Subject: Wall-hung braking resistor for our 400 V drives

Our customers keep asking for an enclosed braking resistor to hang beside the cabinet and take the energy when a hoist or conveyor slows down. We would sell about 3,000 a year. It is a mid-priced accessory, so cost counts, but a unit that fails costs us more than it earns.

The drive needs 60 ohm, within 10%. Its chopper connects the resistor at 785 V DC. Braking averages up to 90 W all day in air of up to 45 °C, and an emergency stop adds 6 kJ within ten seconds. If the resistor is overloaded for long, a contact must open our line contactor's coil circuit (230 V AC, under 1 A). It must not open in normal duty.

The wall plates already have four M5 holes, 70 mm apart across and 275 mm up. Please stay within 105 mm wide, 105 mm deep and 330 mm high, cable entries included, and under 2 kg, because one fitter holds it up with one hand. It hangs upright in a dry machine room, with no fan.

Two cables come from below: a screened three-core of 12 mm with 2.5 mm² cores, and a two-core of 6 mm. The electrician reaches the unit only from the front and from below, where 150 mm is free, and must wire it on the wall with a screwdriver. A 130 N tug on the large cable must not reach the terminals.

People walk past, so it needs IP20 and a hot-surface warning. All exposed metal must be earthed within 0.1 ohm, also while the unit is open for wiring. Live parts must withstand 3 kV to the case.

Our maker is a sheet-metal shop with a small hand-assembly bench. It will not buy dedicated press tools for the enclosure.

# The design

**What 785 V and 90 W ask for**

At 785 V, 60 ohm draws 785 / 60 = 13 A, or about 10 kW, but only in pulses. I rate the unit at 100 W mean, which is √(100 / 60) = 1.3 A rms. So the conductors have an easy life. The hard parts are storing each pulse, getting the mean heat out without a fan, and keeping 785 V away from earthed metal while everything is hot.

Could the outside simply be cool enough to touch? The whole permitted envelope, 105 x 105 x 330 mm, has 0.16 m² of surface. At about 10 W/m²K, 90 W warms it by 56 K, to about 100 °C in 45 °C air. That is still too hot, even with the entire volume used. I therefore accept a small, hot element inside a ventilated guard.

**The element**

An open winding on a ceramic tube would be cheapest. But if a wire burns through at 785 V DC, its arc stands in free air beside an earthed guard. I bury the winding in quartz sand inside an aluminium housing. The sand smothers an arc and carries heat to the wall.

The wire is 0.5 mm nickel-chromium at 5.55 ohm/m. On a 12.6 mm steatite core one turn is π x 13.1 = 41.2 mm, so 131 active turns give 5.4 m and 30 ohm. I need two such coils. End to end, the second would add 131 x 0.68 = 89 mm to a unit that is 297 mm high with its glands, and break the 330 mm limit. Side by side, with a nickel link across the top, they fit a housing 133 mm long, and both leads leave at the cooler lower end.

The wire alone stores only about 8 J/K, so 6 kJ would heat it by some 750 K. The two cores add about 43 J/K, and together they rise by about 120 K. The turns must therefore sit tight on the ceramic, with cement brushed between them.

The housing is a 60 x 30 mm extrusion in 6063 with 5 mm walls. A 0.5 mm mica liner covers all four walls round the winding, but for a 1 mm seam midway between the coils, and steatite seats centre the cores. This leaves 2.7 mm of sand at the wire and 2.2 mm at the stainless bands that end each coil. Two cross pins carry the insert.

The plain outside of the housing is 0.0275 m². With convection and radiation at about 21 W/m²K, 100 W raises it by 100 / (0.0275 x 21) = 173 K, to nearly 220 °C in 45 °C air. That figure decides the thermal switch. A common 120 °C type on this housing would open at roughly 75 K x 0.0275 x 15 = 31 W, a third of the duty. I choose a ceramic bimetal switch for 250 °C, within 8 K, screwed to the element's back.

**Letting a hot element grow**

Between its lower and upper fixings the element is 123 mm long. From room temperature to 250 °C it grows 123 x 23e-6 x 230 = 0.65 mm. Clamped at both ends, it would push against the guard. So the foot is fixed, through a flat bracket and a support riveted to both sides. At the top, two shoulder screws slide in a hanger's slots with 2.25 mm of travel each way. The 1.2 mm shoulders leave the 1 mm hanger 0.2 mm free.

**The guard**

Everything is 1 mm galvanised steel except the gland plate. The cover is a U, 93 x 94 mm, with 22 slots in each of its three faces. The slots are 10.5 mm wide, so a 12.5 mm ball stays out, and the 1.5 mm webs between them are thicker than the sheet. Air enters the lower slots, passes the element and leaves through the upper slots and 29 vents in the top plate. A back panel closes the rear.

Top and bottom plates carry the wall flanges. Their 6 x 12 mm slots sit on 70 x 278 mm and accept M5 screws 271 to 285 mm apart.

**Wiring it on the wall**

The terminals go below the heat, in an unslotted bay under the support's shelf. A door in front of that bay would leave the electrician working inside a space 71 mm high. Instead I put glands, terminals and earth clamp on one plate. Four screws release it, it drops 55 mm and hangs by two ears, and the terminal screws then face forward below the guard. This uses 55 of the 150 mm below. A bonding lead keeps plate and case connected while it hangs. It has its own stud and nut, which the electrician leaves alone. The cable's earth core goes 12 mm lower, under a wire clamp with an M4 screw, since a second nut on the stud would take a 7 mm spanner. The cable's screen has no clamp yet; this plate must gain one.

The 12 mm and 6 mm cables take M20 and M16 glands with saddle clamps. Seals in them would leave the pressure screws to be turned on the wall, once the cables are in. IP20 does not need seals, so I leave them out, and the bench drives the pressure screws home. It then turns each gland until the saddle's screws face forward, and only then tightens the lock nut. The M20 gland sits 21 mm from one fixing screw and 55 mm from the other. A 130 N pull bends the plate by 130 x 21 x 55 / 76 = 1,980 N·mm. Across the 51.7 mm left beside the hole, that is about 100 MPa in 1.5 mm sheet, ignoring the upstand. In 1 mm it would be 230 MPa, near yield, so this plate alone is thicker.

**Making 3,000 a year**

The cover and both end plates suit a turret punch, with one tool for all 66 slots, and a press brake. The smaller brackets, gland plate and back panel are laser cut and, where needed, folded. None of this needs a dedicated press tool. Since sheet this thin holds no useful thread, the screws of the gland plate, the terminal block and the earth clamp go into pressed-in nuts, and the guard is closed with blind rivets set from outside. The housing is sawn from the extrusion, drilled, tapped and anodised, with its threads left bare for the earth connection. Cores are extruded and seats pressed in steatite. I buy the switch, four-pole ceramic terminal block, glands, clips, pins and fasteners.

**Order of assembly**

The cores are wound, banded, welded and spliced to their leads, then joined with seats, link and liner. Pins go into the housing, the insert is lowered onto them and sand is vibrated in. Hanger, foot bracket and earth screw go on before the end cement, so that the cement keys round the screw tips. After drying and testing come the switch, support, clips and top plate. The fitted bottom is held 45 mm short while the four ferrules are clamped, then brought home. Back panel, cover and rivets close the unit, and labels follow the final electrical test.

**Check against the request**

The DC fuse and the hotter leads I ask for at the end, the screen's clamp and the warning's heat symbol are still missing from the model that follows, and all four hold up its release.

- Size: met, 95 x 95 x 297 mm over rivet heads and glands, within 105 x 105 x 330 mm.
- Mass: met by calculation, about 1.75 kg against 2 kg.
- Wall holes: met. On 275 mm centres the unit must be lifted about 3 mm off its upper screws before the lower ones will start. That is awkward, and I accept it.
- Resistance: met by calculation, 59.8 ohm cold and, as nichrome gains some 4%, about 62 ohm at 430 °C, against 54 to 66 ohm; each unit is measured.
- 90 W in 45 °C air, and the 6 kJ stop: to be tested.
- Contact closed in normal duty, open under lasting overload: to be tested. The switch may open at 242 °C, about 24 K above my estimate for 100 W. Its rating of 250 V and 10 A covers the coil circuit's 230 V and 1 A.
- IP20: met once both cables are in their glands; the widest opening left is the 10.5 mm slot.
- Hot-surface warning: not met yet. The label in front is drawn as a plain yellow triangle, and its print must add the heat symbol. The triangle stamped in the left side is only an outline, without the heat symbol.
- Cable pull: to be tested; the gland plate is calculated at about 100 MPa.
- Wiring from front and below: "with a screwdriver" is met but for the screen, which still lacks its clamp, since plate, terminals, earth clamp and saddles need only that. Access is met where the cables can keep 55 mm of slack for the drop. A mounting sheet, still to be written, must ask for it below the free 150 mm: bent to a radius of six diameters, a loop of the 12 mm cable is 144 mm across, and the drop leaves only 95 mm. Whether there is room for it down there, you must confirm.
- Earth within 0.1 ohm: to be tested on each unit, because the rivets bond the guard's sheets.
- 3 kV: to be tested on each unit.
- No dedicated enclosure press tools: met.
- Cost: not costed.

Two weak spots remain. A chopper stuck on puts 10 kW into the wire, which would melt within seconds, long before the switch feels it; the sand has to contain that. The feed therefore needs a DC fuse at the drive, with a rating still to be worked out: it must pass the 6 kJ stop, yet clear the fault before the wire melts, even at the 540 / 60 = 9 A that remain once the DC link has sunk to the rectified mains. Whether one fuse can do both is open: hot from duty, the wire alone melts after about 8 J/K x 1,000 K = 8 kJ, little more than the stop brings. A burn-out at 785 V must show that the housing stays shut. And the PTFE leads are good for 260 °C, hardly above the switch's upper limit of 258 °C. The heat run must measure the lower seal, where they are potted. They lie nearer the winding than the switch does, so leads for 785 V and 450 °C, above the winding's own 430 °C as the switch opens, must replace them, with a wider clip for their thicker insulation. Until then the leads miss what a lasting overload asks of them. I have still to find a lead sold for both figures; its diameter then sets the clip and the holes in the potting.

design.py (build123d, millimetres) builds the pieces and their assembly, and ends with product, the parts list, where each made piece names the folder of its shop programs. Its other words: bodies: what moves as one, the first standing still; joins: how the copies of a body hold; after: joints that move first; flexible: thin and springy; order: each copy with the way it comes from, and how far; stands: false if it is held, hung or bolted down; mounted: what a wall, door or bench holds; set: formed after fitting; in_place: wound, tied or threaded where it sits; yearly: how many are made in a year; spec: the ratings, loads, sizes and flows of such a product; turn: leaves its place by turning; tools: tool points with their payload; harnesses: wires and cables with their ends, holds and runs, cut to length. Part 1 of 2:

FILE: design.py
"""Wall-hung braking resistor, 60 ohm, 100 W: an aluminium-cased element in a riveted, slotted guard."""
from build123d import *


# Guard; the wall is y = 0
T, BEND_R = 1, 1  # galvanised sheet, inside radius of its bends
SETBACK = T + BEND_R
WIDTH, DEPTH, LENGTH = 93, 94, 257
BOTTOM = 21
TOP, MIDDLE = BOTTOM + LENGTH, BOTTOM + LENGTH / 2
FIT = 0.2  # play a side between the nested channels; the rivets draw it shut
INNER_W, BACK_W, INNER_D = WIDTH - 2 * (T + FIT), WIDTH - 4 * (T + FIT), DEPTH - T
FLAT_W = INNER_W - 2 * SETBACK
COVER_L = 253
LIP, BACK_L, BACK_LIP, BACK_NOTCH, BACK_NOTCH_Z = 13, 254, 19, (9, 144), 187
FLANGE, FLANGE_R = 19, 6
WALL_SLOT, WALL_PITCH, WALL_SLOT_UP = (12, 6), 70, 10.5  # for M5 screws; slot centres 70 x 278, which take 271 to 285
SLOT_W, SLOT_L, SLOT_R = 10.5, 30.5, 2.5
SLOT_PITCH, SLOT_COLUMNS = (12, 32), (4, 5, 4, 5, 4)
SLOTS_Z, SIDE_SLOTS_Y = 180.5, -37
VENT, VENT_R, VENT_PITCH, VENT_ROWS, VENTS_Y = 8, 1, 10.3, (5, 6, 7, 6, 5), -59
RIVET_D, RIVET_HEAD, RIVET_HOLE = 3.2, 6.7, 3.4  # ISO 15979
RIVET_IN, FRONT_RIVET_X, SIDE_RIVET_Y, TOP_RIVET_Y = 6, 27.5, -13, -30
M3_HOLE, M4_HOLE, STUD_HOLE = 3.4, 4.5, 4
M3_CLINCH_HOLE, M4_CLINCH_HOLE = 4.2, 5.4

# Element; heights from its lower end
CASE_W, CASE_D, CASE_L, CASE_R = 60, 30, 133, 1
CASE_Y, CASE_Z = -36, 117
CASE_BACK = CASE_Y + CASE_D / 2
GROOVE_W, GROOVE_DEPTH, GROOVE_R, GROOVE_PITCH, GROOVES, GROOVES_X = 2, 2.5, 0.4, 5.5, 4, 15
PIN_D, PIN_X, PIN_Z = 2.5, GROOVES_X + GROOVE_PITCH / 2, 12
PIN_L = 26  # two ISO 8740 pins cross the cavity and carry all that is in it
CASE_WALL, CAVITY_R = 5, 2
CAVITY_W, CAVITY_D = CASE_W - 2 * CASE_WALL, CASE_D - 2 * CASE_WALL
LINER_T, LINER_SEAM = 0.5, 1
ROOM = (CAVITY_W - 2 * LINER_T, CAVITY_D - 2 * LINER_T, CAVITY_R - LINER_T)
SEAT_L, SEAT_PLAY, SPIGOT_L, LEAD_HOLE = 4, 0.4, 4, 4
CORE_X, CORE_D, CORE_BORE, CORE_L = 14.5, 12.6, 7, 102  # two round cores in series
SEAT_Z = PIN_Z + PIN_D / 2
CORE_Z, INSERT_L = SEAT_Z + SEAT_L, CORE_L + 2 * SEAT_L
WIRE, TURNS, WIRE_PITCH = 0.5, 131, 0.68  # between its bands each coil has 5.4 m at 5.55 ohm a metre, 30 ohm
END_TURNS, COIL_Z = 6, CORE_Z + 1  # under each band
COIL_D, COIL_L = CORE_D + 2 * WIRE, (TURNS + 2 * END_TURNS) * WIRE_PITCH + WIRE
BAND_T, BAND_W, BAND_TUBE = 0.5, 4, 15  # slid over the end turns, crimped down and welded to them
BAND_ZS = (COIL_Z, COIL_Z + COIL_L - BAND_W)
TAIL_D, TAIL_L, WELD_SINK = 1.5, 10, 0.03
TAIL_Z = COIL_Z + BAND_W - TAIL_L
LEAD_X, LEAD_D = CORE_X - COIL_D / 2 - BAND_T - TAIL_D / 2 + WELD_SINK, 2.1
LINK_H, LINK_R, SPLICE_D, SPLICE_L, LEAD_GRIP_Z = 5.5, 2, 3.3, 10, 2
CORES = [(s * CORE_X, 0) for s in (-1, 1)]
LEADS = [(s * LEAD_X, 0) for s in (-1, 1)]
PINS = [(s * PIN_X, PIN_Z) for s in (-1, 1)]
LINK = Pos(0, 0, BAND_ZS[1])

# Threads in the element's back; those at the ends take their screws before the cement, which the tips then key
FIX_X, FIX_IN, SWITCH_Z, SWITCH_PITCH = 12, 5, 50, 24
FOOT_THREADS = [(s * FIX_X, FIX_IN) for s in (-1, 1)]
SLIDE_THREADS = [(s * FIX_X, CASE_L - FIX_IN) for s in (-1, 1)]
SWITCH_THREADS = [(0, SWITCH_Z + s * SWITCH_PITCH / 2) for s in (-1, 1)]
EARTH_THREAD = (0, FIX_IN)
CASE_THREADS = {3: FOOT_THREADS + SWITCH_THREADS, 4: SLIDE_THREADS + [EARTH_THREAD]}
FOOT_SCREW_L, EARTH_SCREW_L = 8, 10
SHOULDER_D, SHOULDER_L, SHOULDER_THREAD = 5.5, 1.2, 6  # DIN 923 M4

# Thermal switch, on the element's back: the case reaches about 225 C at 100 W in 50 C air, and the switch opens at 250 C
SWITCH_EAR, SWITCH_H, BLADE, BLADE_END = 0.6, 12, (6.3, 0.8), 16  # tabs to DIN 46244
RECEPTACLE_L, RECEPTACLE_W, RECEPTACLE_BARREL, RECEPTACLE_GRIP = 15, 7.4, 3.4, 0.06
SLEEVE_L, SLEEVE_T = 18, 0.5

# Element brackets
BRACKET_W, HANGER_L, HANGER_REACH, HANGER_SLOT, FOOT_H = 38, 41, 16, (10, 5.9), 26
SHELF_Z, SHELF_Y, WEB_Y, WEB_H, SUPPORT_RIVET_UP, FOOT_BOLT_Z = 93, -91, CASE_BACK - T, 22, 12, 108.5
TAB_Y, FOOT_Z = -3, 102
AIR_HOLE, WEB_SLOT, WEB_SLOT_X, WEB_SLOT_UP = 6.5, (2.5, 10), 29.5, 13.5
GROMMET_AT, GROMMET_HOLE, GROMMET_BORE, GROMMET_D, GROMMET_RIM = (15, -81), 12, 8, 16, 2

# Cushioned P-clips, riveted to the support: two at the left for switch and earth leads, one under the grommet for the element leads
CLIP_BORE, CLIP_W, CLIP_T, CUSHION_T, CUSHION_W, CLIP_REACH, CLIP_END = 4, 9, 0.5, 1.2, 11, 9.5, 4
CLIP_R = CLIP_BORE / 2 + CUSHION_T + CLIP_T
LOOM_X, WEB_CLIP_UP, SHELF_CLIP_Y, LIP_CLIP_DOWN, SHELF_LIP = -33, 8.5, -60, 13, 19
LOOM_RIVET_X, LIP_RIVET_X = LOOM_X + CLIP_REACH, GROMMET_AT[0] + CLIP_REACH

# Terminal bay. Unscrewed, the gland plate drops 55 mm and hangs by its ears, with all terminal screws facing forward below the guard
WINDOW, WINDOW_Y = (64, 63), -39
GLAND_X, GLAND_Y, GLAND_PLAY = 17, -29, 0.3  # M16 x 1.5 and M20 x 1.5 entries to EN 60423
HATCH, HATCH_T, HATCH_R, CABLE_PULL = (86, 72), 1.5, 6, 150  # the pull in newtons
HATCH_SCREWS = [(s * x, y) for x, y in ((30.5, -77), (38, GLAND_Y)) for s in (-1, 1)]
UPSTAND_Y, UPSTAND_W, UPSTAND_H, EARS = -12.5, 62, 63.5, (72, 6)
HATCH_REAR = UPSTAND_Y - HATCH_T
GLANDS = {16: dict(x=-GLAND_X, hexagon=18, nut=19, nut_h=2.8, cable=7, plug=8.5, saddle=19, screws=13.6),
          20: dict(x=GLAND_X, hexagon=22, nut=24, nut_h=3, cable=13, plug=9.5, saddle=23, screws=17)}
GLAND_THREAD, GLAND_HEX, GLAND_NECK, GLAND_SEAT = 6, 4, 11, 2
SADDLE_H, SADDLE_GAP, SADDLE_SEAT, COLLAR_H = 7, 1, 4, 1.5
GLAND_L = GLAND_NECK + COLLAR_H + SADDLE_H  # there is no seal, so the pressure screw's collar seats on the neck
BLOCK, POLES, POLE_PITCH, POLE_Z = (45, 20, 26), 4, 11.5, 12.5
POLE_D, POLE_L, CLAMP_PITCH, BLOCK_SEAT = 5, 12, 7, 16
BLOCK_AT, EARTH_AT, PE_AT = (-7.5, 45.5), (24, 40), (23, 28)  # on the upstand; the poles open downward, 30 above the glands
PE_CLAMP = (11, 9, 2)  # wire clamp for the cable's earth core, of 1 mm sheet
BLOCK_SCREWS = [(BLOCK_AT[0] + s * POLE_PITCH, BLOCK_AT[1]) for s in (-1, 1)]
POLE_NAMES = ("T1", "T2", "PA", "PB")  # the switch over the M16 gland, the element toward the M20
BIGHT_ARCH = (21, 9)  # the top of a lead's arch, above and before its pole
BOND_AT = (0, -81)
WASHER_T, LOCK_T, SPRING_T, LUG_T, NUT_H, LUG_REACH, LUG_BARREL = 0.8, 0.4, 0.9, 1.6, 3.2, 14, 4.2

# Labels, and the warning triangle stamped in the left side
FILM, LABEL, LABEL_R, LABEL_AT = 0.1, 44, 2.5, (19, 56)
SIGN_W, SIGN_H, SIGN_R, SIGN_Z = 17.5, 14.5, 0.5, 90
SIGN = [(-SIGN_W / 2, 0), (SIGN_W / 2, 0), (0, SIGN_H)]
SIDE_SIGN_AT, STROKE, STROKE_DEPTH = (-40, 60), (13, 0.8), 0.2  # three strokes with open corners

UP = (Align.CENTER, Align.CENTER, Align.MIN)
DOWN = (Align.CENTER, Align.CENTER, Align.MAX)


def staggered(counts, across, along):
    """Centres of a brick pattern: rows of the given counts, each one centred."""
    return [((i - (len(counts) - 1) / 2) * across, (j - (n - 1) / 2) * along) for i, n in enumerate(counts) for j in range(n)]


SLOTS = [(u, v + SLOTS_Z - MIDDLE) for u, v in staggered(SLOT_COLUMNS, *SLOT_PITCH)]
VENTS = [(x, y + VENTS_Y) for y, x in staggered(VENT_ROWS, VENT_PITCH, VENT_PITCH)]
END_RIVET_ZS = [s * (LENGTH / 2 - RIVET_IN) for s in (-1, 1)]
SIDE_RIVET_ZS = END_RIVET_ZS + [SHELF_Z + SUPPORT_RIVET_UP - MIDDLE]
FOOT_HOLES = {M3_HOLE: [(0, FOOT_BOLT_Z - FOOT_Z)] + [(x, CASE_Z + z - FOOT_Z) for x, z in FOOT_THREADS], M4_HOLE: [(0, CASE_Z + FIX_IN - FOOT_Z)]}
HANGER_SLOTS = [(x, CASE_Z + z - TOP + T) for x, z in SLIDE_THREADS]
STROKES = [Pos(SIDE_SIGN_AT[0], SIDE_SIGN_AT[1] - MIDDLE) * Plane(side @ 0.5, side % 0.5).location for side in Wire.make_polygon(SIGN).edges()]
FRONT_RIVETS = [(s * FRONT_RIVET_X, z) for z in END_RIVET_ZS for s in (-1, 1)]


def folded(*corners, thickness=T):
    """Section of folded sheet, from the corners of its middle line; the inside radius grows with the thickness."""
    with BuildSketch() as section:
        with BuildLine():
            FilletPolyline(*corners, radius=(BEND_R / T + 0.5) * thickness)
        trace(line_width=thickness)
    return section.sketch


def channel(width, leg, way):
    """Section of a U, by its outside sizes, with its back on the sketch's x axis."""
    x = (width - T) / 2
    return folded((-x, way * leg), (-x, way * T / 2), (x, way * T / 2), (x, way * leg))


# ---- Guard

def make_cover():
    with BuildPart() as cover:
        with BuildSketch():
            with Locations((0, -DEPTH)):
                add(channel(WIDTH, DEPTH, 1))
        extrude(amount=COVER_L / 2, both=True)
        with BuildSketch(Plane.XZ.offset(DEPTH)):  # front
            with Locations(SLOTS):
                RectangleRounded(SLOT_W, SLOT_L, SLOT_R)
            with Locations(FRONT_RIVETS):
                Circle(RIVET_HOLE / 2)
        extrude(amount=-T, mode=Mode.SUBTRACT)
        with BuildSketch(Plane.YZ):  # both sides
            with Locations([(SIDE_SLOTS_Y + u, z) for u, z in SLOTS]):
                RectangleRounded(SLOT_W, SLOT_L, SLOT_R)
            with Locations([(SIDE_RIVET_Y, z) for z in SIDE_RIVET_ZS]):
                Circle(RIVET_HOLE / 2)
        extrude(amount=WIDTH, both=True, mode=Mode.SUBTRACT)
        with BuildSketch(Plane.YZ.offset(-WIDTH / 2)):
            with Locations(STROKES):
                Rectangle(*STROKE)
        extrude(amount=STROKE_DEPTH, mode=Mode.SUBTRACT)
    return cover.part


def make_back_panel():
    with BuildPart() as panel:
        with BuildSketch():
            add(channel(BACK_W, BACK_LIP, -1))
        extrude(amount=BACK_L / 2, both=True)
        with BuildSketch(Plane.YZ):
            with Locations([(SIDE_RIVET_Y, z) for z in SIDE_RIVET_ZS]):
                Circle(RIVET_HOLE / 2)
            with Locations((-BACK_LIP, BACK_NOTCH_Z - MIDDLE)):  # keeps the side slots open
                Rectangle(*BACK_NOTCH, align=(Align.MIN, Align.CENTER))
        extrude(amount=WIDTH, both=True, mode=Mode.SUBTRACT)
    return panel.part


def end_plate(out):
    """Tray with three lips and a wall flange; its outer face is z = 0 and looks up (out = 1) or down (-1)."""
    front, middle = T / 2 - INNER_D, -out * T / 2
    with BuildPart() as plate:
        with BuildSketch(Plane.YZ):
            add(folded((front, -out * LIP), (front, middle), (-T / 2, middle), (-T / 2, out * FLANGE)))
        extrude(amount=FLAT_W / 2, both=True)
        fillet(plate.edges().filter_by(Axis.Y).group_by(lambda edge: out * edge.center().Z)[-1], FLANGE_R)
        with BuildSketch(Plane.XZ.offset(INNER_D / 2)):
            add(channel(INNER_W, LIP, -out))
        extrude(amount=INNER_D / 2 - SETBACK, both=True)
        with BuildSketch(Plane.XZ):
            with Locations([(s * WALL_PITCH / 2, out * WALL_SLOT_UP) for s in (-1, 1)]):
                SlotOverall(*WALL_SLOT, rotation=90)
            with Locations([(s * FRONT_RIVET_X, -out * RIVET_IN) for s in (-1, 1)]):
                Circle(RIVET_HOLE / 2)
        extrude(amount=DEPTH, mode=Mode.SUBTRACT)
        with BuildSketch(Plane.YZ):
            with Locations((SIDE_RIVET_Y, -out * RIVET_IN)):
                Circle(RIVET_HOLE / 2)
        extrude(amount=WIDTH, both=True, mode=Mode.SUBTRACT)
    return plate.part


def make_top_plate():
    with BuildPart() as plate:
        add(end_plate(1))
        with BuildSketch():
            with Locations(VENTS):
                RectangleRounded(VENT, VENT, VENT_R)
            with Locations((-FIX_X, TOP_RIVET_Y), (FIX_X, TOP_RIVET_Y)):
                Circle(RIVET_HOLE / 2)
        extrude(amount=-T, mode=Mode.SUBTRACT)
    return plate.part


def make_bottom_plate():
    with BuildPart() as plate:
        add(end_plate(-1))
        with BuildSketch():
            with Locations((0, WINDOW_Y)):
                Rectangle(*WINDOW)
            with Locations(HATCH_SCREWS):
                Circle(M4_CLINCH_HOLE / 2)
            with Locations(BOND_AT):
                Circle(STUD_HOLE / 2)
        extrude(amount=T, mode=Mode.SUBTRACT)
    return plate.part


def make_gland_plate():
    """Its upstand carries the terminals; the ears are wider than the window, and pass it only corner to corner."""
    middle = UPSTAND_Y + HATCH_T / 2
    with BuildPart() as plate:
        with BuildSketch():
            with Locations((0, HATCH_REAR)):
                RectangleRounded(*HATCH, HATCH_R, align=(Align.CENTER, Align.MAX))
            for thread, gland in GLANDS.items():
                with Locations((gland["x"], GLAND_Y)):
                    Circle((thread + GLAND_PLAY) / 2, mode=Mode.SUBTRACT)
            with Locations(HATCH_SCREWS):
                Circle(M4_HOLE / 2, mode=Mode.SUBTRACT)
        extrude(amount=HATCH_T)
        with BuildSketch(Plane.YZ):
            add(folded((HATCH_REAR - HATCH_T, HATCH_T / 2), (middle, HATCH_T / 2), (middle, UPSTAND_H), thickness=HATCH_T))
        extrude(amount=UPSTAND_W / 2, both=True)
        with BuildSketch(Plane.XZ.offset(-UPSTAND_Y)):
            with Locations((0, UPSTAND_H)):
                Rectangle(*EARS, align=(Align.CENTER, Align.MAX))
        extrude(amount=-HATCH_T)
        with Locations(Plane.XZ.offset(-UPSTAND_Y)):
            for d, places in ((M3_CLINCH_HOLE, BLOCK_SCREWS), (M4_CLINCH_HOLE, [PE_AT]), (STUD_HOLE, [EARTH_AT])):
                with Locations(places):
                    Hole(d / 2)
    return plate.part


def make_hanger():
    """The element's shoulder screws slide in its slots as the hot aluminium grows by 0.7 mm."""
    with BuildPart() as hanger:
        with BuildSketch(Plane.YZ):
            add(folded((T - HANGER_REACH, -T / 2), (T / 2, -T / 2), (T / 2, -HANGER_L)))
        extrude(amount=BRACKET_W / 2, both=True)
        with Locations([(s * FIX_X, TOP_RIVET_Y - CASE_BACK) for s in (-1, 1)]):
            Hole(RIVET_HOLE / 2)
        with BuildSketch(Plane.XZ):
            with Locations(HANGER_SLOTS):
                SlotOverall(*HANGER_SLOT, rotation=90)
        extrude(amount=-T, mode=Mode.SUBTRACT)
    return hanger.part


def make_foot():
    with BuildPart() as foot:
        with BuildSketch(Plane.XZ):
            Rectangle(BRACKET_W, FOOT_H, align=(Align.CENTER, Align.MIN))
            for d, places in FOOT_HOLES.items():
                with Locations(places):
                    Circle(d / 2, mode=Mode.SUBTRACT)
        extrude(amount=-T)
    return foot.part


def make_support():
    """Its web carries the element's foot; its shelf screens the terminal bay, and has a lip for a clip."""
    with BuildPart() as support:
        with BuildSketch(Plane.YZ):
            add(folded((SHELF_Y + T / 2, -SHELF_LIP), (SHELF_Y + T / 2, T / 2), (WEB_Y + T / 2, T / 2), (WEB_Y + T / 2, WEB_H)))
        extrude(amount=FLAT_W / 2, both=True)
        with BuildSketch(Plane.XY.offset((WEB_H + SETBACK) / 2)):  # riveting tabs
            with Locations((0, WEB_Y)):
                add(channel(INNER_W, TAB_Y - WEB_Y, 1))
        extrude(amount=(WEB_H - SETBACK) / 2, both=True)
        with BuildSketch(Plane.XZ.offset(-WEB_Y)):
            with Locations((0, FOOT_BOLT_Z - SHELF_Z)):
                Circle(M3_HOLE / 2)
            with Locations((-WEB_SLOT_X, WEB_SLOT_UP), (WEB_SLOT_X, WEB_SLOT_UP)):
                Rectangle(*WEB_SLOT)
            with Locations((LOOM_RIVET_X, WEB_CLIP_UP)):
                Circle(RIVET_HOLE / 2)
        with BuildSketch(Plane.XZ.offset(-SHELF_Y)):
            with Locations((LIP_RIVET_X, -LIP_CLIP_DOWN)):
                Circle(RIVET_HOLE / 2)
        extrude(amount=-T, mode=Mode.SUBTRACT)
        with BuildSketch(Plane.YZ):
            with Locations((SIDE_RIVET_Y, SUPPORT_RIVET_UP)):
                Circle(RIVET_HOLE / 2)
        extrude(amount=WIDTH, both=True, mode=Mode.SUBTRACT)
        for d, places in ((AIR_HOLE, [(0, CASE_Y)]), (GROMMET_HOLE, [GROMMET_AT]), (RIVET_HOLE, [(LOOM_RIVET_X, SHELF_CLIP_Y)])):
            with Locations(places):
                Hole(d / 2)
    return support.part


def make_rating_label():
    with BuildPart() as label:
        with BuildSketch():
            RectangleRounded(LABEL, LABEL, LABEL_R)
        extrude(amount=FILM)
    return label.part


def make_warning_label():
    with BuildPart() as label:
        with BuildSketch() as sign:
            Polygon(*SIGN, align=None)
            fillet(sign.vertices(), SIGN_R)
        extrude(amount=FILM)
    return label.part


# ---- Element

def housing_section():
    with BuildSketch() as section:
        RectangleRounded(CASE_W, CASE_D, CASE_R)
        with Locations((-GROOVES_X, -CASE_D / 2), (GROOVES_X, -CASE_D / 2)):
            with GridLocations(GROOVE_PITCH, 0, GROOVES, 1):
                RectangleRounded(GROOVE_W, 2 * GROOVE_DEPTH, GROOVE_R, mode=Mode.SUBTRACT)
        fillet(section.vertices().group_by(Axis.Y)[0].sort_by(Axis.X)[1:-1], GROOVE_R)
        RectangleRounded(CAVITY_W, CAVITY_D, CAVITY_R, mode=Mode.SUBTRACT)
    return section.sketch


def make_housing():
    with BuildPart() as housing:
        extrude(housing_section(), amount=CASE_L)
        with Locations(Plane.XZ.offset(-CASE_D / 2)):
            for d, places in CASE_THREADS.items():
                with Locations(places):
                    Hole(d / 2, CASE_WALL)
            with Locations(PINS):
                Hole(PIN_D / 2)
    return housing.part


def make_core_seat():
    """One at each end centres the cores; its holes pass the leads below and the sand above."""
    with BuildPart() as seat:
        with BuildSketch():
            RectangleRounded(ROOM[0] - 2 * SEAT_PLAY, ROOM[1] - SEAT_PLAY, ROOM[2])
            with Locations(LEADS):
                Circle(LEAD_HOLE / 2, mode=Mode.SUBTRACT)
        extrude(amount=SEAT_L)
        with Locations(CORES):
            Cylinder((CORE_BORE - SEAT_PLAY) / 2, SEAT_L + SPIGOT_L, align=UP)
        chamfer(seat.edges().group_by(Axis.Z)[-1], SEAT_PLAY)
    return seat.part


def make_core():
    return make_ring(CORE_BORE, CORE_D, CORE_L)


def make_coil():
    return make_ring(CORE_D, COIL_D, COIL_L)  # the spaced turns and the cement between them as one sleeve


def make_band():
    return make_ring(COIL_D, COIL_D + 2 * BAND_T, BAND_W)


def make_tail():
    with BuildPart() as tail:
        Cylinder(TAIL_D / 2, TAIL_L, align=UP)
    return tail.part


def make_link():
    """Joins the upper bands, so that both leads leave at the cool end."""
    with BuildPart() as link:
        with BuildLine(Plane.XZ):
            FilletPolyline((-LEAD_X, 0), (-LEAD_X, LINK_H), (LEAD_X, LINK_H), (LEAD_X, 0), radius=LINK_R)
        with BuildSketch():
            with Locations((-LEAD_X, 0)):
                Circle(TAIL_D / 2)
        sweep()
    return link.part


def make_liner():
    """Flexible mica, wrapped round cores and seats; its seam lies midway between the coils."""
    with BuildPart() as liner:
        with BuildSketch():
            RectangleRounded(CAVITY_W, CAVITY_D, CAVITY_R)
            RectangleRounded(*ROOM, mode=Mode.SUBTRACT)
            Rectangle(LINER_SEAM, CAVITY_D, align=(Align.CENTER, Align.MAX), mode=Mode.SUBTRACT)
        extrude(amount=INSERT_L)
    return liner.part


def make_filler():
    with BuildPart() as filler:
        with BuildSketch(Plane.XY.offset(CORE_Z)):
            RectangleRounded(*ROOM)
            with Locations(CORES):
                Circle(CORE_D / 2, mode=Mode.SUBTRACT)
        extrude(amount=CORE_L)
        with Locations([(*at, COIL_Z) for at in CORES]):
            Cylinder(COIL_D / 2, COIL_L, align=UP, mode=Mode.SUBTRACT)
        with Locations([(*at, z) for at in CORES for z in BAND_ZS]):
            Cylinder(COIL_D / 2 + BAND_T, BAND_W, align=UP, mode=Mode.SUBTRACT)
        with Locations([(*at, TAIL_Z) for at in LEADS]):
            add(make_tail(), mode=Mode.SUBTRACT)
        add(LINK * make_link(), mode=Mode.SUBTRACT)
    return filler.part


def make_top_seal():
    with BuildPart() as seal:
        with BuildSketch(Plane.XY.offset(CASE_L)):
            RectangleRounded(CAVITY_W, CAVITY_D, CAVITY_R)
        extrude(amount=SEAT_Z + INSERT_L - CASE_L)
        with Locations(Plane.XZ.offset(-CASE_D / 2)):  # screw tips
            with Locations(SLIDE_THREADS):
                Hole(4 / 2, SHOULDER_THREAD)
    return seal.part


def make_lead_seal():
    with BuildPart() as seal:
        with BuildSketch():
            RectangleRounded(CAVITY_W, CAVITY_D, CAVITY_R)
        extrude(amount=SEAT_Z)
        with Locations([(*at, TAIL_Z + SPLICE_L / 2) for at in LEADS]):
            CounterBoreHole(LEAD_D / 2, SPLICE_D / 2, SPLICE_L)
        with BuildSketch(Plane.XZ):  # pins; the thin wedges of cement above them are left out
            with Locations(PINS):
                Circle(PIN_D / 2)
                Rectangle(PIN_D, PIN_D, align=(Align.CENTER, Align.MIN))
        extrude(amount=CAVITY_D, both=True, mode=Mode.SUBTRACT)
        with Locations(Plane.XZ.offset(-CASE_D / 2 - T)):  # screw tips
            with Locations(FOOT_THREADS):
                Hole(3 / 2, FOOT_SCREW_L - LOCK_T)
            with Locations(EARTH_THREAD):
                Hole(4 / 2, EARTH_SCREW_L - WASHER_T - LUG_T)
    return seal.part


# ---- Bought parts

def make_rivet(grip):
    """Blind rivet as set, with the stump of its mandrel."""
    r, head = RIVET_D / 2, RIVET_HEAD / 2
    with BuildPart() as rivet:
        with BuildSketch(Plane.XZ):
            with BuildLine():
                Polyline((head, 0.4), (head, 0), (r, 0), (r, -grip), (2.3, -grip), (2.3, -grip - 1.5), (1.4, -grip - 4),
                         (0, -grip - 4), (0, -1), (1, -1), (1, 1))
                TangentArc((1, 1), (head, 0.4), tangent=(1, 0))
            make_face()
        revolve(axis=Axis.Z)
    return rivet.part


def make_screw(d, length):
    """ISO 7045 pan head."""
    head, height = {3: (5.6, 2.4), 4: (8, 3.1)}[d]
    with BuildPart() as screw:
        Cylinder(head / 2, height, align=UP)
        fillet(screw.edges().sort_by(Axis.Z)[-1], height / 2)
        Cylinder(d / 2, length, align=DOWN)
        with Locations(Pos(0, 0, height), Pos(0, 0, height) * Rot(0, 0, 90)):
            Box(d, d / 5, height / 2, align=DOWN, mode=Mode.SUBTRACT)
    return screw.part


def make_shoulder_screw():
    """DIN 923 M4; the shoulder seats on z = 0."""
    with BuildPart() as screw:
        Cylinder(4 / 2, SHOULDER_THREAD, align=DOWN)
        Cylinder(SHOULDER_D / 2, SHOULDER_L, align=UP)
        with Locations((0, 0, SHOULDER_L + 2.4)):
            Cylinder(8.5 / 2, 2.4, align=DOWN)
            Box(9, 1.2, 2.4, mode=Mode.SUBTRACT)
    return screw.part


def make_pin():
    with BuildPart() as pin:
        Cylinder(PIN_D / 2, PIN_L, align=UP)  # without its three grooves
        chamfer(pin.edges().filter_by(GeomType.CIRCLE), 0.3)
    return pin.part


def make_nut(d, flats, height):
    with BuildPart() as nut:
        with BuildSketch():
            RegularPolygon(flats / 2, 6, major_radius=False, rotation=30)
            Circle(d / 2, mode=Mode.SUBTRACT)
        extrude(amount=height)
    return nut.part


def make_ring(bore, outside, height):
    with BuildPart() as ring:
        Cylinder(outside / 2, height, align=UP)
        Hole(bore / 2)
    return ring.part


def make_spring_washer():
    with BuildPart() as washer:
        add(make_ring(4.1, 7.6, SPRING_T))
        with Locations(Location((3.8, 0, SPRING_T / 2), (30, 0, 0))):
            Box(3.8, 0.28, 4 * SPRING_T, mode=Mode.SUBTRACT)
    return washer.part


def make_wire_clamp():
    """Its turned-down sides keep the strands of a bare core under it."""
    with BuildPart() as clamp:
        Box(*PE_CLAMP, align=UP)
        Box(PE_CLAMP[0] - 2, PE_CLAMP[1], PE_CLAMP[2] - 1, align=UP, mode=Mode.SUBTRACT)
        Hole(4.3 / 2)
    return clamp.part


def make_lock_nut(thread):
    flats, height = GLANDS[thread]["nut"], GLANDS[thread]["nut_h"]
    with BuildPart() as nut:
        add(make_nut(thread, flats, height), rotation=(0, 0, 30))
        Cone(0.48 * flats + 1.73 * height, 0.48 * flats, height, align=UP, mode=Mode.INTERSECT)
    return nut.part


def make_clinch_nut(d, shank, outside, height):
    with BuildPart() as nut:
        Cylinder(outside / 2, height, align=UP)
        Cylinder(shank / 2, 0.9, align=DOWN)
        Hole(d / 2)
    return nut.part


def make_stud():
    with BuildPart() as stud:
        Cylinder(STUD_HOLE / 2, 16, align=UP)
        chamfer(stud.edges().sort_by(Axis.Z)[-1], 0.45)
    return stud.part


def make_lug():
    with BuildPart() as lug:
        with BuildSketch():
            Circle(4)
            Rectangle(8, 3, align=(Align.MIN, Align.CENTER))
        extrude(amount=LUG_T)
        Hole(4.3 / 2)
        with Locations(Pos(LUG_REACH, 0, LUG_BARREL / 2 + 0.1) * Rot(0, 90, 0)):
            Cylinder(LUG_BARREL / 2, 7, align=DOWN)
            Hole(2.6 / 2, 6)
    return lug.part


def make_grommet():
    with BuildPart() as grommet:
        with Locations((0, 0, GROMMET_RIM / 2), (0, 0, -T - GROMMET_RIM / 2)):
            Cylinder(GROMMET_D / 2, GROMMET_RIM)
        fillet(grommet.edges(), 0.4 * GROMMET_RIM)
        Cylinder(GROMMET_HOLE / 2, T, align=DOWN)
        Hole(GROMMET_BORE / 2)
        fillet(grommet.edges().filter_by(GeomType.CIRCLE).filter_by(lambda edge: abs(2 * edge.radius - GROMMET_BORE) < 0.01), 0.2 * GROMMET_RIM)
    return grommet.part


def make_clip_band():
    """The leads run along z; the legs lie on y = -CLIP_R."""
    with BuildPart() as band:
        with BuildSketch():
            Circle(CLIP_R)
            with Locations((0, -CLIP_R)):
                Rectangle(CLIP_REACH + CLIP_END, 2 * CLIP_T, align=Align.MIN)  # both legs, drawn shut
            Circle(CLIP_R - CLIP_T, mode=Mode.SUBTRACT)
        extrude(amount=CLIP_W / 2, both=True)
        fillet(band.edges().filter_by(Axis.Y).group_by(Axis.X)[-1], CLIP_END)
        with Locations(Plane.XZ):
            with Locations((CLIP_REACH, 0)):
                Hole(RIVET_HOLE / 2)
    return band.part


def make_clip_cushion():
    with BuildPart() as cushion:
        Cylinder(CLIP_R - CLIP_T, CUSHION_W)  # without its lips over the band's edges
        Hole(CLIP_BORE / 2)
    return cushion.part


def make_switch_cap():
    """Sensing cap of the half-inch disc thermostat, with its two ears."""
    with BuildPart() as cap:
        with BuildSketch():
            Circle(8.5)
            SlotCenterToCenter(SWITCH_PITCH, 8)
            with GridLocations(SWITCH_PITCH, 0, 2, 1):
                Circle(M3_HOLE / 2, mode=Mode.SUBTRACT)
        extrude(amount=SWITCH_EAR)
        add(make_ring(15, 16, 4.5))
    return cap.part


def make_switch_body():
    with BuildPart() as body:
        with Locations((0, 0, SWITCH_H)):
            Cylinder(7.5, SWITCH_H - SWITCH_EAR, align=DOWN)
            Box(13, 1.6, 3)  # rib between the blades
    return body.part


def make_switch_blade():
    with BuildPart() as blade:
        Box(BLADE[0], BLADE_END - 2, BLADE[1], align=(Align.CENTER, Align.MAX, Align.CENTER))
    return blade.part


def make_receptacle():
    with BuildPart() as receptacle:
        Box(RECEPTACLE_W, RECEPTACLE_L / 2, 2, align=(Align.CENTER, Align.MAX, Align.CENTER))
        with Locations(Pos(0, RECEPTACLE_L / 2) * Rot(-90, 0, 0)):
            Cylinder(RECEPTACLE_BARREL / 2, RECEPTACLE_L / 2 + 1, align=DOWN)
            Hole(1.1, 6)
        Box(BLADE[0], RECEPTACLE_L, BLADE[1] - RECEPTACLE_GRIP, align=(Align.CENTER, Align.MAX, Align.CENTER), mode=Mode.SUBTRACT)
    return receptacle.part


def make_sleeve():
    """Braided tube, stretched over a receptacle."""
    with BuildPart() as sleeve:
        with BuildSketch(Plane.XZ.offset(RECEPTACLE_L / 2)):
            RectangleRounded(RECEPTACLE_W + 2 * SLEEVE_T, RECEPTACLE_BARREL + 2 * SLEEVE_T, 2 * SLEEVE_T)
            RectangleRounded(RECEPTACLE_W, RECEPTACLE_BARREL, SLEEVE_T, mode=Mode.SUBTRACT)
        extrude(amount=-SLEEVE_L)
    return sleeve.part


def make_terminal_body():
    with BuildPart() as body:
        Box(*BLOCK, align=UP)
        fillet(body.edges().filter_by(Axis.Z), 2)
        with Locations(Pos(0, 0, POLE_Z) * Rot(90, 0, 0)):
            with GridLocations(POLE_PITCH, 0, POLES, 1):
                Hole(POLE_D / 2)
        with Locations((0, 0, BLOCK[2])):
            with GridLocations(POLE_PITCH, CLAMP_PITCH, POLES, 2):
                Hole(2.3, BLOCK[2] - POLE_Z)  # wells of the clamp screws
            with GridLocations(2 * POLE_PITCH, 0, 2, 1):
                CounterBoreHole(M3_HOLE / 2, 3.1, BLOCK[2] - BLOCK_SEAT)
    return body.part


def make_terminal_pole():
    """Brass tube with its two clamp screws."""
    with BuildPart() as pole:
        Cylinder(POLE_D / 2, POLE_L, rotation=(90, 0, 0))
        with GridLocations(0, CLAMP_PITCH, 1, 2):
            Cylinder(1.5, 5, align=UP)
            with Locations((0, 0, 6.5)):
                Cylinder(2.1, 2, align=DOWN)
                Box(5, 0.8, 2, mode=Mode.SUBTRACT)
        Cylinder(1.6, POLE_L, rotation=(90, 0, 0), mode=Mode.SUBTRACT)
    return pole.part


def make_gland_body(thread):
    gland = GLANDS[thread]
    with BuildPart() as body:
        add(make_nut(gland["cable"], gland["hexagon"], GLAND_HEX))
        with Locations((0, 0, GLAND_NECK)):
            Cylinder(thread / 2, GLAND_NECK + GLAND_THREAD, align=DOWN)
            CounterBoreHole(gland["cable"] / 2 + 0.5, thread / 2 - 2, GLAND_NECK - GLAND_SEAT)
    return body.part


def gland_jaw(thread):
    """Half of the roof-shaped cable clamp, on the side -y."""
    gland = GLANDS[thread]
    x, ridge = gland["saddle"] / 2, gland["cable"] / 2 + 4
    with BuildPart() as jaw:
        with BuildSketch():
            Polygon((-x, -SADDLE_GAP), (-x, -SADDLE_SEAT), (-1.2, -ridge), (1.2, -ridge), (x, -SADDLE_SEAT), (x, -SADDLE_GAP), align=None)
            Circle(gland["cable"] / 2, mode=Mode.SUBTRACT)
        extrude(amount=SADDLE_H / 2, both=True)
        with Locations(Plane.XZ.offset(ridge)):
            with GridLocations(gland["screws"], 0, 2, 1):
                CounterBoreHole(3 / 2, 2.8, ridge - SADDLE_SEAT)
    return jaw.part


def make_gland_screw(thread):
    """Pressure screw, driven home on the neck; it carries the fixed jaw."""
    gland = GLANDS[thread]
    collar = GLAND_L - SADDLE_H
    with BuildPart() as screw:
        with Locations((0, 0, collar)):
            Cylinder(thread / 2 - 2, gland["plug"], align=DOWN)
            Cylinder(thread / 2, COLLAR_H, align=DOWN)
        Hole(gland["cable"] / 2)
        with Locations((0, 0, collar + SADDLE_H / 2)):
            add(gland_jaw(thread))
    return screw.part


def make_gland_saddle(thread):
    """Loose jaw with its two slotted screws."""
    with BuildPart() as saddle:
        add(gland_jaw(thread))
        with Locations(Plane.XZ.offset(SADDLE_SEAT)):
            with GridLocations(GLANDS[thread]["screws"], 0, 2, 1):
                Cylinder(3 / 2, 12, align=DOWN)
                Cylinder(2.4, 2.4, align=UP)
                with Locations((0, 0, 2.4)):
                    Box(5, 0.8, 2, mode=Mode.SUBTRACT)
    return saddle.part

# ---- Places
FRONT, REAR, UNDER = Rot(90, 0, 0), Rot(-90, 0, 0), Rot(180, 0, 0)
ELEMENT = Pos(0, CASE_Y, CASE_Z)
FIXINGS = [Pos(x, CASE_BACK + T, CASE_Z + z) * REAR for x, z in FOOT_THREADS]
SWITCH = Pos(0, CASE_BACK, CASE_Z + SWITCH_Z) * REAR * Rot(0, 0, 90)
SWITCH_SCREWS = [Pos(x, CASE_BACK + SWITCH_EAR, CASE_Z + z) * REAR for x, z in SWITCH_THREADS]
FOOT_BOLT, FOOT_NUT = Pos(0, CASE_BACK + T, FOOT_BOLT_Z) * REAR, Pos(0, WEB_Y, FOOT_BOLT_Z) * FRONT
BLADES = [SWITCH * Rot(0, 0, turn) * Pos(0, BLADE_END, SWITCH_H + BLADE[1] / 2) for turn in (0, 180)]
ENTRY = {thread: Pos(gland["x"], GLAND_Y, BOTTOM - HATCH_T) * UNDER for thread, gland in GLANDS.items()}
SADDLE = {thread: Pos(gland["x"], GLAND_Y, BOTTOM - HATCH_T - GLAND_L + SADDLE_H / 2) for thread, gland in GLANDS.items()}
UPSTAND = Pos(0, UPSTAND_Y, BOTTOM - HATCH_T) * FRONT
TERMINALS = [UPSTAND * Pos(*BLOCK_AT, POLE_Z) * at for at in GridLocations(POLE_PITCH, 0, POLES, 1)]
EARTH, BOND = UPSTAND * Pos(*EARTH_AT) * Rot(0, 0, 90), Pos(*BOND_AT, BOTTOM + T)
CASE_EARTH = Pos(0, CASE_BACK + T, CASE_Z + FIX_IN) * REAR * Rot(0, 0, 150)
LUGS = [at * Pos(0, 0, WASHER_T) for at in (EARTH, BOND, BOND * Pos(0, 0, LUG_T) * Rot(0, 0, 180), CASE_EARTH)]
PE_SEAT = UPSTAND * Pos(*PE_AT, PE_CLAMP[2])  # on the wire clamp, under its screw's washers
CLIPS = [Pos(LOOM_X, CASE_BACK + CLIP_R, SHELF_Z + WEB_CLIP_UP), Pos(LOOM_X, SHELF_CLIP_Y, SHELF_Z - CLIP_R) * REAR,
         Pos(GROMMET_AT[0], SHELF_Y + T + CLIP_R, SHELF_Z - LIP_CLIP_DOWN)]

if __name__ == "__main__":
    rivet, long_rivet = make_rivet(2 * T), make_rivet(3 * T + 2 * FIT)
    earth_nut, lock_washer, toothed_washer = make_nut(4, 7, NUT_H), make_ring(3.2, 6, LOCK_T), make_ring(4.3, 8, WASHER_T)
    assembly = Compound(children=[
        Pos(0, 0, MIDDLE) * make_cover(),  # Cover-1
        Pos(0, 0, MIDDLE) * make_back_panel(),  # Back panel-1
        Pos(0, 0, TOP) * make_top_plate(),  # Top plate-1
        Pos(0, 0, BOTTOM) * make_bottom_plate(),  # Bottom plate-1
        Pos(0, 0, BOTTOM - HATCH_T) * make_gland_plate(),  # Gland plate-1
        Pos(0, CASE_BACK, TOP - T) * make_hanger(),  # Hanger-1
        Pos(0, CASE_BACK, FOOT_Z) * make_foot(),  # Foot bracket-1
        Pos(0, 0, SHELF_Z) * make_support(),  # Support-1
        Pos(LABEL_AT[0], -DEPTH, LABEL_AT[1]) * FRONT * make_rating_label(),  # Rating label-1
        Pos(0, -DEPTH, SIGN_Z) * FRONT * make_warning_label(),  # Warning label-1
        ELEMENT * make_housing(),  # Element housing-1
        *[ELEMENT * Pos(x, GROOVE_DEPTH - CASE_D / 2, z) * REAR * make_pin() for x, z in PINS],  # Cross pin
        *[ELEMENT * at * make_core_seat() for at in (Pos(0, 0, SEAT_Z), Pos(0, 0, SEAT_Z + INSERT_L) * UNDER)],  # Core seat
        *[ELEMENT * Pos(*at, CORE_Z) * make_core() for at in CORES],  # Core
        *[ELEMENT * Pos(*at, COIL_Z) * make_coil() for at in CORES],  # Resistance coil
        *[ELEMENT * Pos(*at, z) * make_band() for z in BAND_ZS for at in CORES],  # Terminal band
        *[ELEMENT * Pos(*at, TAIL_Z) * make_tail() for at in LEADS],  # Terminal tail
        *[ELEMENT * Pos(*at, TAIL_Z - SPLICE_L / 2) * make_ring(TAIL_D, SPLICE_D, SPLICE_L) for at in LEADS],  # Lead splice
        ELEMENT * LINK * make_link(),  # Series link-1
        ELEMENT * Pos(0, 0, SEAT_Z) * make_liner(),  # Mica liner-1
        ELEMENT * make_filler(),  # Sand filler-1
        ELEMENT * make_lead_seal(),  # Lower potting-1
        ELEMENT * make_top_seal(),  # Upper potting-1
        *[Pos(s * FIX_X, TOP_RIVET_Y, TOP) * rivet for s in (-1, 1)],  # Blind rivet
        *[Pos(x, -DEPTH, MIDDLE + z) * FRONT * rivet for x, z in FRONT_RIVETS],  # Blind rivet
        *[Pos(s * WIDTH / 2, SIDE_RIVET_Y, MIDDLE + z) * Rot(0, s * 90, 0) * long_rivet for s in (-1, 1) for z in SIDE_RIVET_ZS],  # Side rivet
        *[at * lock_washer for at in FIXINGS + [FOOT_NUT]],  # Element washer
        *[at * Pos(0, 0, LOCK_T) * make_screw(3, FOOT_SCREW_L) for at in FIXINGS],  # Element screw
        FOOT_BOLT * make_screw(3, FOOT_SCREW_L),  # Element screw-3
        FOOT_NUT * Pos(0, 0, LOCK_T) * make_nut(3, 5.5, 2.4),  # Element nut-1
        *[Pos(x, CASE_BACK, CASE_Z + z) * REAR * make_shoulder_screw() for x, z in SLIDE_THREADS],  # Shoulder screw
        CASE_EARTH * toothed_washer,  # Housing earth washer-1
        LUGS[3] * make_lug(),  # Housing earth lug-1
        LUGS[3] * Pos(0, 0, LUG_T) * make_screw(4, EARTH_SCREW_L),  # Housing earth screw-1
        SWITCH * make_switch_cap(),  # Thermostat cap-1
        SWITCH * make_switch_body(),  # Thermostat body-1
        *[at * make_switch_blade() for at in BLADES],  # Thermostat tab
        *[at * make_receptacle() for at in BLADES],  # Receptacle
        *[at * make_sleeve() for at in BLADES],  # Receptacle sleeve
        *[at * lock_washer for at in SWITCH_SCREWS],  # Thermostat washer
        *[at * Pos(0, 0, LOCK_T) * make_screw(3, 5) for at in SWITCH_SCREWS],  # Thermostat screw
        Pos(*GROMMET_AT, SHELF_Z + T) * make_grommet(),  # Grommet-1
        *[at * make_clip_band() for at in CLIPS],  # Clip band
        *[at * make_clip_cushion() for at in CLIPS],  # Clip cushion
        *[at * Pos(CLIP_REACH, 2 * CLIP_T - CLIP_R) * REAR * rivet for at in CLIPS[:2]],  # Clip rivet
        CLIPS[2] * Pos(CLIP_REACH, -CLIP_R - T) * FRONT * rivet,  # Clip rivet-3
        UPSTAND * Pos(*BLOCK_AT) * make_terminal_body(),  # Terminal block-1
        *[at * make_terminal_pole() for at in TERMINALS],  # Terminal
        *[UPSTAND * Pos(*at, BLOCK_SEAT) * make_screw(3, 20) for at in BLOCK_SCREWS],  # Block screw
        *[UPSTAND * Pos(*at, -HATCH_T) * UNDER * make_clinch_nut(3, M3_CLINCH_HOLE, 6.3, 1.5) for at in BLOCK_SCREWS],  # Block nut
        *[Pos(*at, BOTTOM - HATCH_T) * UNDER * make_screw(4, 8) for at in HATCH_SCREWS],  # Plate screw
        *[Pos(*at, BOTTOM + T) * make_clinch_nut(4, M4_CLINCH_HOLE, 7.9, 2) for at in HATCH_SCREWS],  # Plate nut
        *[at * Pos(0, 0, -t) * make_stud() for at, t in ((EARTH, HATCH_T), (BOND, T))],  # Earth stud
        *[at * toothed_washer for at in (EARTH, BOND)],  # Toothed washer
        *[at * make_lug() for at in LUGS[:3]],  # Earth lug
        *[LUGS[n] * Pos(0, 0, LUG_T) * earth_nut for n in (0, 2)],  # Earth nut
        UPSTAND * Pos(*PE_AT, -HATCH_T) * UNDER * make_clinch_nut(4, M4_CLINCH_HOLE, 7.9, 2),  # Earth clamp nut-1
        UPSTAND * Pos(*PE_AT) * make_wire_clamp(),  # Earth clamp-1
        PE_SEAT * make_ring(4.3, 9, WASHER_T),  # Earth washer-1
        PE_SEAT * Pos(0, 0, WASHER_T) * make_spring_washer(),  # Earth spring washer-1
        PE_SEAT * Pos(0, 0, WASHER_T + SPRING_T) * make_screw(4, 8),  # Earth clamp screw-1
        ENTRY[16] * make_gland_body(16),  # M16 gland body-1
        ENTRY[16] * make_gland_screw(16),  # M16 gland follower-1
        SADDLE[16] * make_gland_saddle(16),  # M16 gland saddle-1
        Pos(-GLAND_X, GLAND_Y, BOTTOM) * Rot(0, 0, 30) * make_lock_nut(16),  # M16 lock nut-1
        ENTRY[20] * make_gland_body(20),  # M20 gland body-1
        ENTRY[20] * make_gland_screw(20),  # M20 gland follower-1
        SADDLE[20] * make_gland_saddle(20),  # M20 gland saddle-1
        Pos(GLAND_X, GLAND_Y, BOTTOM) * Rot(0, 0, 30) * make_lock_nut(20),  # M20 lock nut-1
    ])


def made(folder, material="galvanised steel DX51D", finish="zinc steel"):
    return {"folder": folder, "material": material, "finish": finish}


def bought(name, material, finish, grams, **more):
    return {"bought": name, "material": material, "finish": finish, "grams": grams, **more}


def gland_pieces(d):
    gland = GLANDS[d]
    name = f"brass cable gland M{d} x 1.5 with saddle clamp, cable to {gland['cable']} mm, without seal"
    nut = f"hex lock nut M{d}x1.5, {gland['nut']} across flats, {gland['nut_h']} high"
    thread = {"d": d, "pitch": 1.5, "from": [0, 0, 0]}
    return {f"M{d} gland body": bought(name, "brass", "nickel", 20 if d == 16 else 23, threads=[{"male": True, **thread, "to": [0, 0, -GLAND_THREAD]}]),
            f"M{d} gland follower": bought(name, "brass", "nickel", 11 if d == 16 else 12),
            f"M{d} gland saddle": bought(name, "brass", "nickel", 6),
            f"M{d} lock nut": bought(nut, "brass", "nickel", 3.1 if d == 16 else 5.3, threads=[{"male": False, **thread, "to": [0, 0, gland["nut_h"]]}])}


def copies(name, last, first=1):
    return [f"{name}-{n}" for n in range(first, last + 1)]


def put(names, way, travel):
    return {"put": [names] if isinstance(names, str) else names, "from": way, "travel": travel}


def xyz(place):
    return [round(value, 2) for value in place.position]


def heading(place, axis):
    return [round(value, 3) for value in axis.located(place).direction]


def splice(n):
    return {"on": f"Terminal tail-{n}", "drawn": f"Lead splice-{n}", "by": "splice",
            "at": xyz(ELEMENT * Pos(*LEADS[n - 1], TAIL_Z - SPLICE_L / 2)), "out": BELOW}


def spade(n):
    return {"on": f"Thermostat tab-{n}", "drawn": f"Receptacle-{n}", "by": "spade 6.3",
            "at": xyz(BLADES[n - 1] * Pos(0, RECEPTACLE_L / 2)), "out": heading(BLADES[n - 1], Axis.Y)}


def ring(stud, lug, place):
    return {"on": stud, "drawn": lug, "by": "ring M4", "at": xyz(place * Pos(LUG_REACH, 0, LUG_BARREL / 2 + 0.1)), "out": heading(place, Axis.X)}


def ferrule(pole):
    """In the upper mouth of a pole; the lower one is the installer's."""
    n = POLE_NAMES.index(pole)
    return {"on": f"Terminal-{n + 1}", "by": "ferrule", "at": xyz(TERMINALS[n] * Pos(0, POLE_L / 2)), "out": ABOVE}


def potted(n):
    return {"by": "Lower potting-1", "at": xyz(ELEMENT * Pos(*LEADS[n - 1], LEAD_GRIP_Z)), "along": BELOW, "after": "Lower potting-1"}


def clip(n):
    return {"by": f"Clip cushion-{n}", "at": xyz(CLIPS[n - 1]), "along": heading(CLIPS[n - 1], -Axis.Z), "after": f"Clip rivet-{n}"}


def bight(hold, length, pole, *through):
    """From a clip down, up before the block and over into a pole; it unrolls as the gland plate is let down."""
    return [hold, length, *through, xyz(TERMINALS[POLE_NAMES.index(pole)] * Pos(0, *BIGHT_ARCH)), pole]


ABOVE, BELOW, BEFORE, BEHIND, LEFT, RIGHT = [0, 0, 1], [0, 0, -1], [0, -1, 0], [0, 1, 0], [-1, 0, 0], [1, 0, 0]
THERMOSTAT = "ceramic bimetal disc thermostat with flat tabs, 250 C, opens when hot, 250 V 10 A"
STAINLESS = {"material": "stainless steel", "finish": "stainless steel"}  # what is screwed to the hot element
LOCK_WASHER = bought("toothed lock washer M3, DIN 6797 A", **STAINLESS, grams=0.05)  # drawn without teeth
TERMINAL_BLOCK = "ceramic terminal block, 4 poles, 4 mm2, 1000 V, 32 A"
RIVET = bought("steel blind rivet 3.2 x 6, dome, zinc steel, grip 0.5 to 3", "mild steel", "zinc steel", 0.6, set=True)
P_CLIP = f"P-clip {CLIP_BORE} mm, band {CLIP_W} wide, silicone-lined stainless steel, M3, 200 C"
# All wire is stranded, nickel-plated copper in PTFE, for 260 C
POWER_WIRE, SWITCH_WIRE, EARTH_WIRE = "1.5 mm2 white PTFE 1000 V", "0.75 mm2 grey PTFE 1000 V", "2.5 mm2 green-yellow PTFE 1000 V"

product = {
    "name": "Enclosed braking resistor, 60 ohm, 100 W",
    "yearly": 3000,
    "pieces": {
        "Cover": made("cover"),
        "Back panel": made("back_panel"),
        "Top plate": made("top_plate"),
        "Bottom plate": made("bottom_plate"),
        "Gland plate": made("gland_plate"),
        "Hanger": made("hanger"),
        "Foot bracket": made("foot"),
        "Support": made("support"),
        "Rating label": made("rating_label", "polyester film", "white plastic"),
        "Warning label": made("warning_label", "polyester film", "#e0cc10 plastic"),
        "Element housing": made("housing", "aluminium 6063-T6", "grey anodised aluminium"),
        "Core seat": made("core_seat", "ceramic steatite", "white ceramic"),
        "Core": made("core", "ceramic steatite", "white ceramic"),
        "Resistance coil": {**made("coil", "nichrome", "stainless steel"), "flexible": True},  # 0.5 mm wire
        "Terminal band": {**made("band", "stainless steel 304", "stainless steel"), "set": True},
        "Terminal tail": made("tail", "nickel alloy 200", "nickel"),
        "Series link": made("link", "nickel alloy 200", "nickel"),
        "Mica liner": made("liner", "mica sheet", "#b9ad94 mica"),
        "Sand filler": made("filler", "quartz sand", "#ddd2b4 sand"),
        "Lower potting": made("lead_seal", "cement", "#e4e2dc cement"),
        "Upper potting": made("top_seal", "cement", "#e4e2dc cement"),
        "Blind rivet": RIVET,
        "Side rivet": bought("steel blind rivet 3.2 x 8, dome, zinc steel, grip 3 to 5", "mild steel", "zinc steel", 0.7, set=True),
        "Element washer": LOCK_WASHER,
        "Element screw": {"bought": "ISO7045 M3x8", **STAINLESS},
        "Element nut": {"bought": "ISO4032 M3", **STAINLESS},
        "Shoulder screw": bought("slotted pan head screw with shoulder, DIN 923 M4, shoulder 5.5 x 1.2", **STAINLESS, grams=1.8,
                                 threads=[{"male": True, "d": 4, "pitch": 0.7, "from": [0, 0, 0], "to": [0, 0, -SHOULDER_THREAD]}]),
        "Cross pin": bought("grooved pin 2.5 x 26, ISO 8740", **STAINLESS, grams=1),
        "Lead splice": bought("bare crimp butt splice 1.5 mm2, 3.3 x 10, for 480 C", "nickel-plated steel", "nickel", 0.5),
        "Housing earth washer": bought("toothed lock washer M4, DIN 6797 A", **STAINLESS, grams=0.2),
        "Housing earth lug": bought("bare ring terminal 2.5 mm2, M4, for 340 C", "copper, nickel-plated", "nickel", 1.2),
        "Housing earth screw": {"bought": "ISO7045 M4x10", **STAINLESS},
        "Thermostat cap": bought(THERMOSTAT, "aluminium", "aluminium", 2),
        "Thermostat body": bought(THERMOSTAT, "ceramic steatite", "white ceramic", 4.2),
        "Thermostat tab": bought(THERMOSTAT, "nickel-plated steel", "nickel", 0.7),
        "Receptacle": bought("crimp receptacle terminal 6.3 x 0.8, DIN 46247, for 0.5 to 1 mm2", "nickel-plated steel", "nickel", 0.8),
        "Receptacle sleeve": bought("braided glass fibre sleeving 6 x 0.5, 450 C", "glass fibre fabric", "white fabric", 0.25, flexible=True),
        "Thermostat washer": LOCK_WASHER,
        "Thermostat screw": {"bought": "ISO7045 M3x5", **STAINLESS},
        "Grommet": bought("silicone grommet for a 12 mm hole, 12 x 8, 1 mm panel, 200 C", "silicone", "black rubber", 0.8, flexible=True),
        "Clip band": bought(P_CLIP, **STAINLESS, grams=1.4),
        "Clip cushion": bought(P_CLIP, "silicone", "black rubber", 0.3, flexible=True),
        "Clip rivet": RIVET,
        "Terminal block": bought(TERMINAL_BLOCK, "ceramic steatite", "white ceramic", 50),
        "Terminal": bought(TERMINAL_BLOCK, "brass", "brass", 2),
        "Block screw": {"bought": "ISO7045 M3x20"},
        "Block nut": {"bought": "CLINCH M3"},
        "Plate screw": {"bought": "ISO7045 M4x8"},
        "Plate nut": {"bought": "CLINCH M4"},
        "Earth stud": {"bought": "STUD M4x16"},
        "Toothed washer": bought("toothed lock washer M4, DIN 6797 A", "zinc steel", "zinc steel", 0.2),  # drawn without teeth
        "Earth lug": bought("bare ring terminal 2.5 mm2, M4", "copper, tinned", "tin", 1.2),
        "Earth nut": {"bought": "ISO4032 M4"},
        "Earth clamp nut": {"bought": "CLINCH M4"},
        "Earth clamp": bought("wire clamp M4 with turned-down sides, 11 x 9 x 2, for a 2.5 mm2 core", "zinc steel", "zinc steel", 0.8),
        "Earth clamp screw": {"bought": "ISO7045 M4x8"},
        "Earth washer": {"bought": "ISO7089 M4"},
        "Earth spring washer": bought("spring lock washer M4, DIN 127 B, 4.1 x 7.6 x 0.9", "zinc steel", "zinc steel", 0.186),
        **gland_pieces(16),
        **gland_pieces(20),
    },
    "bodies": {"frame": ["Cover-1"]},
    "joins": [
        *[[label, "Cover-1", "glue"] for label in ("Rating label-1", "Warning label-1")],
        *[[f"Lead splice-{n}", f"Terminal tail-{n}", "crimp"] for n in (1, 2)],
        # resistance welds, all lapped
        *[[f"Terminal band-{n + end}", f"Resistance coil-{n}", how] for n in (1, 2) for end in (0, 2) for how in ("weld", "crimp")],
        *[[f"Terminal tail-{n}", f"Terminal band-{n}", "weld"] for n in (1, 2)],
        *[["Series link-1", band, "weld"] for band in copies("Terminal band", 4, 3)],
        # mineral cement that bears the element's heat, no organic glue
        *[[f"Resistance coil-{n}", f"Core-{n}", "glue"] for n in (1, 2)],  # brushed in between the turns, which it keeps apart
        *[[core, seat, "glue"] for core in copies("Core", 2) for seat in copies("Core seat", 2)],
        *[[potting, other, "glue"] for n, potting in ((1, "Lower potting-1"), (2, "Upper potting-1")) for other in (f"Core seat-{n}", "Element housing-1")],
        *[[pin, "Element housing-1", "press"] for pin in copies("Cross pin", 2)],
        ["Grommet-1", "Support-1", "snap"],  # rubber rims on both sides of the sheet
        *[[f"Receptacle-{n}", f"Thermostat tab-{n}", "press"] for n in (1, 2)],  # sprung push-on contacts
        *[[f"Receptacle sleeve-{n}", f"Receptacle-{n}", "press"] for n in (1, 2)],  # the stretched braid grips
        # self-clinching: the sheet flows into an undercut that is not drawn
        *[[part, "Gland plate-1", "press"] for part in copies("Block nut", 2) + ["Earth clamp nut-1", "Earth stud-1"]],
        *[[part, "Bottom plate-1", "press"] for part in copies("Plate nut", 2) + ["Earth stud-2"]],
    ],
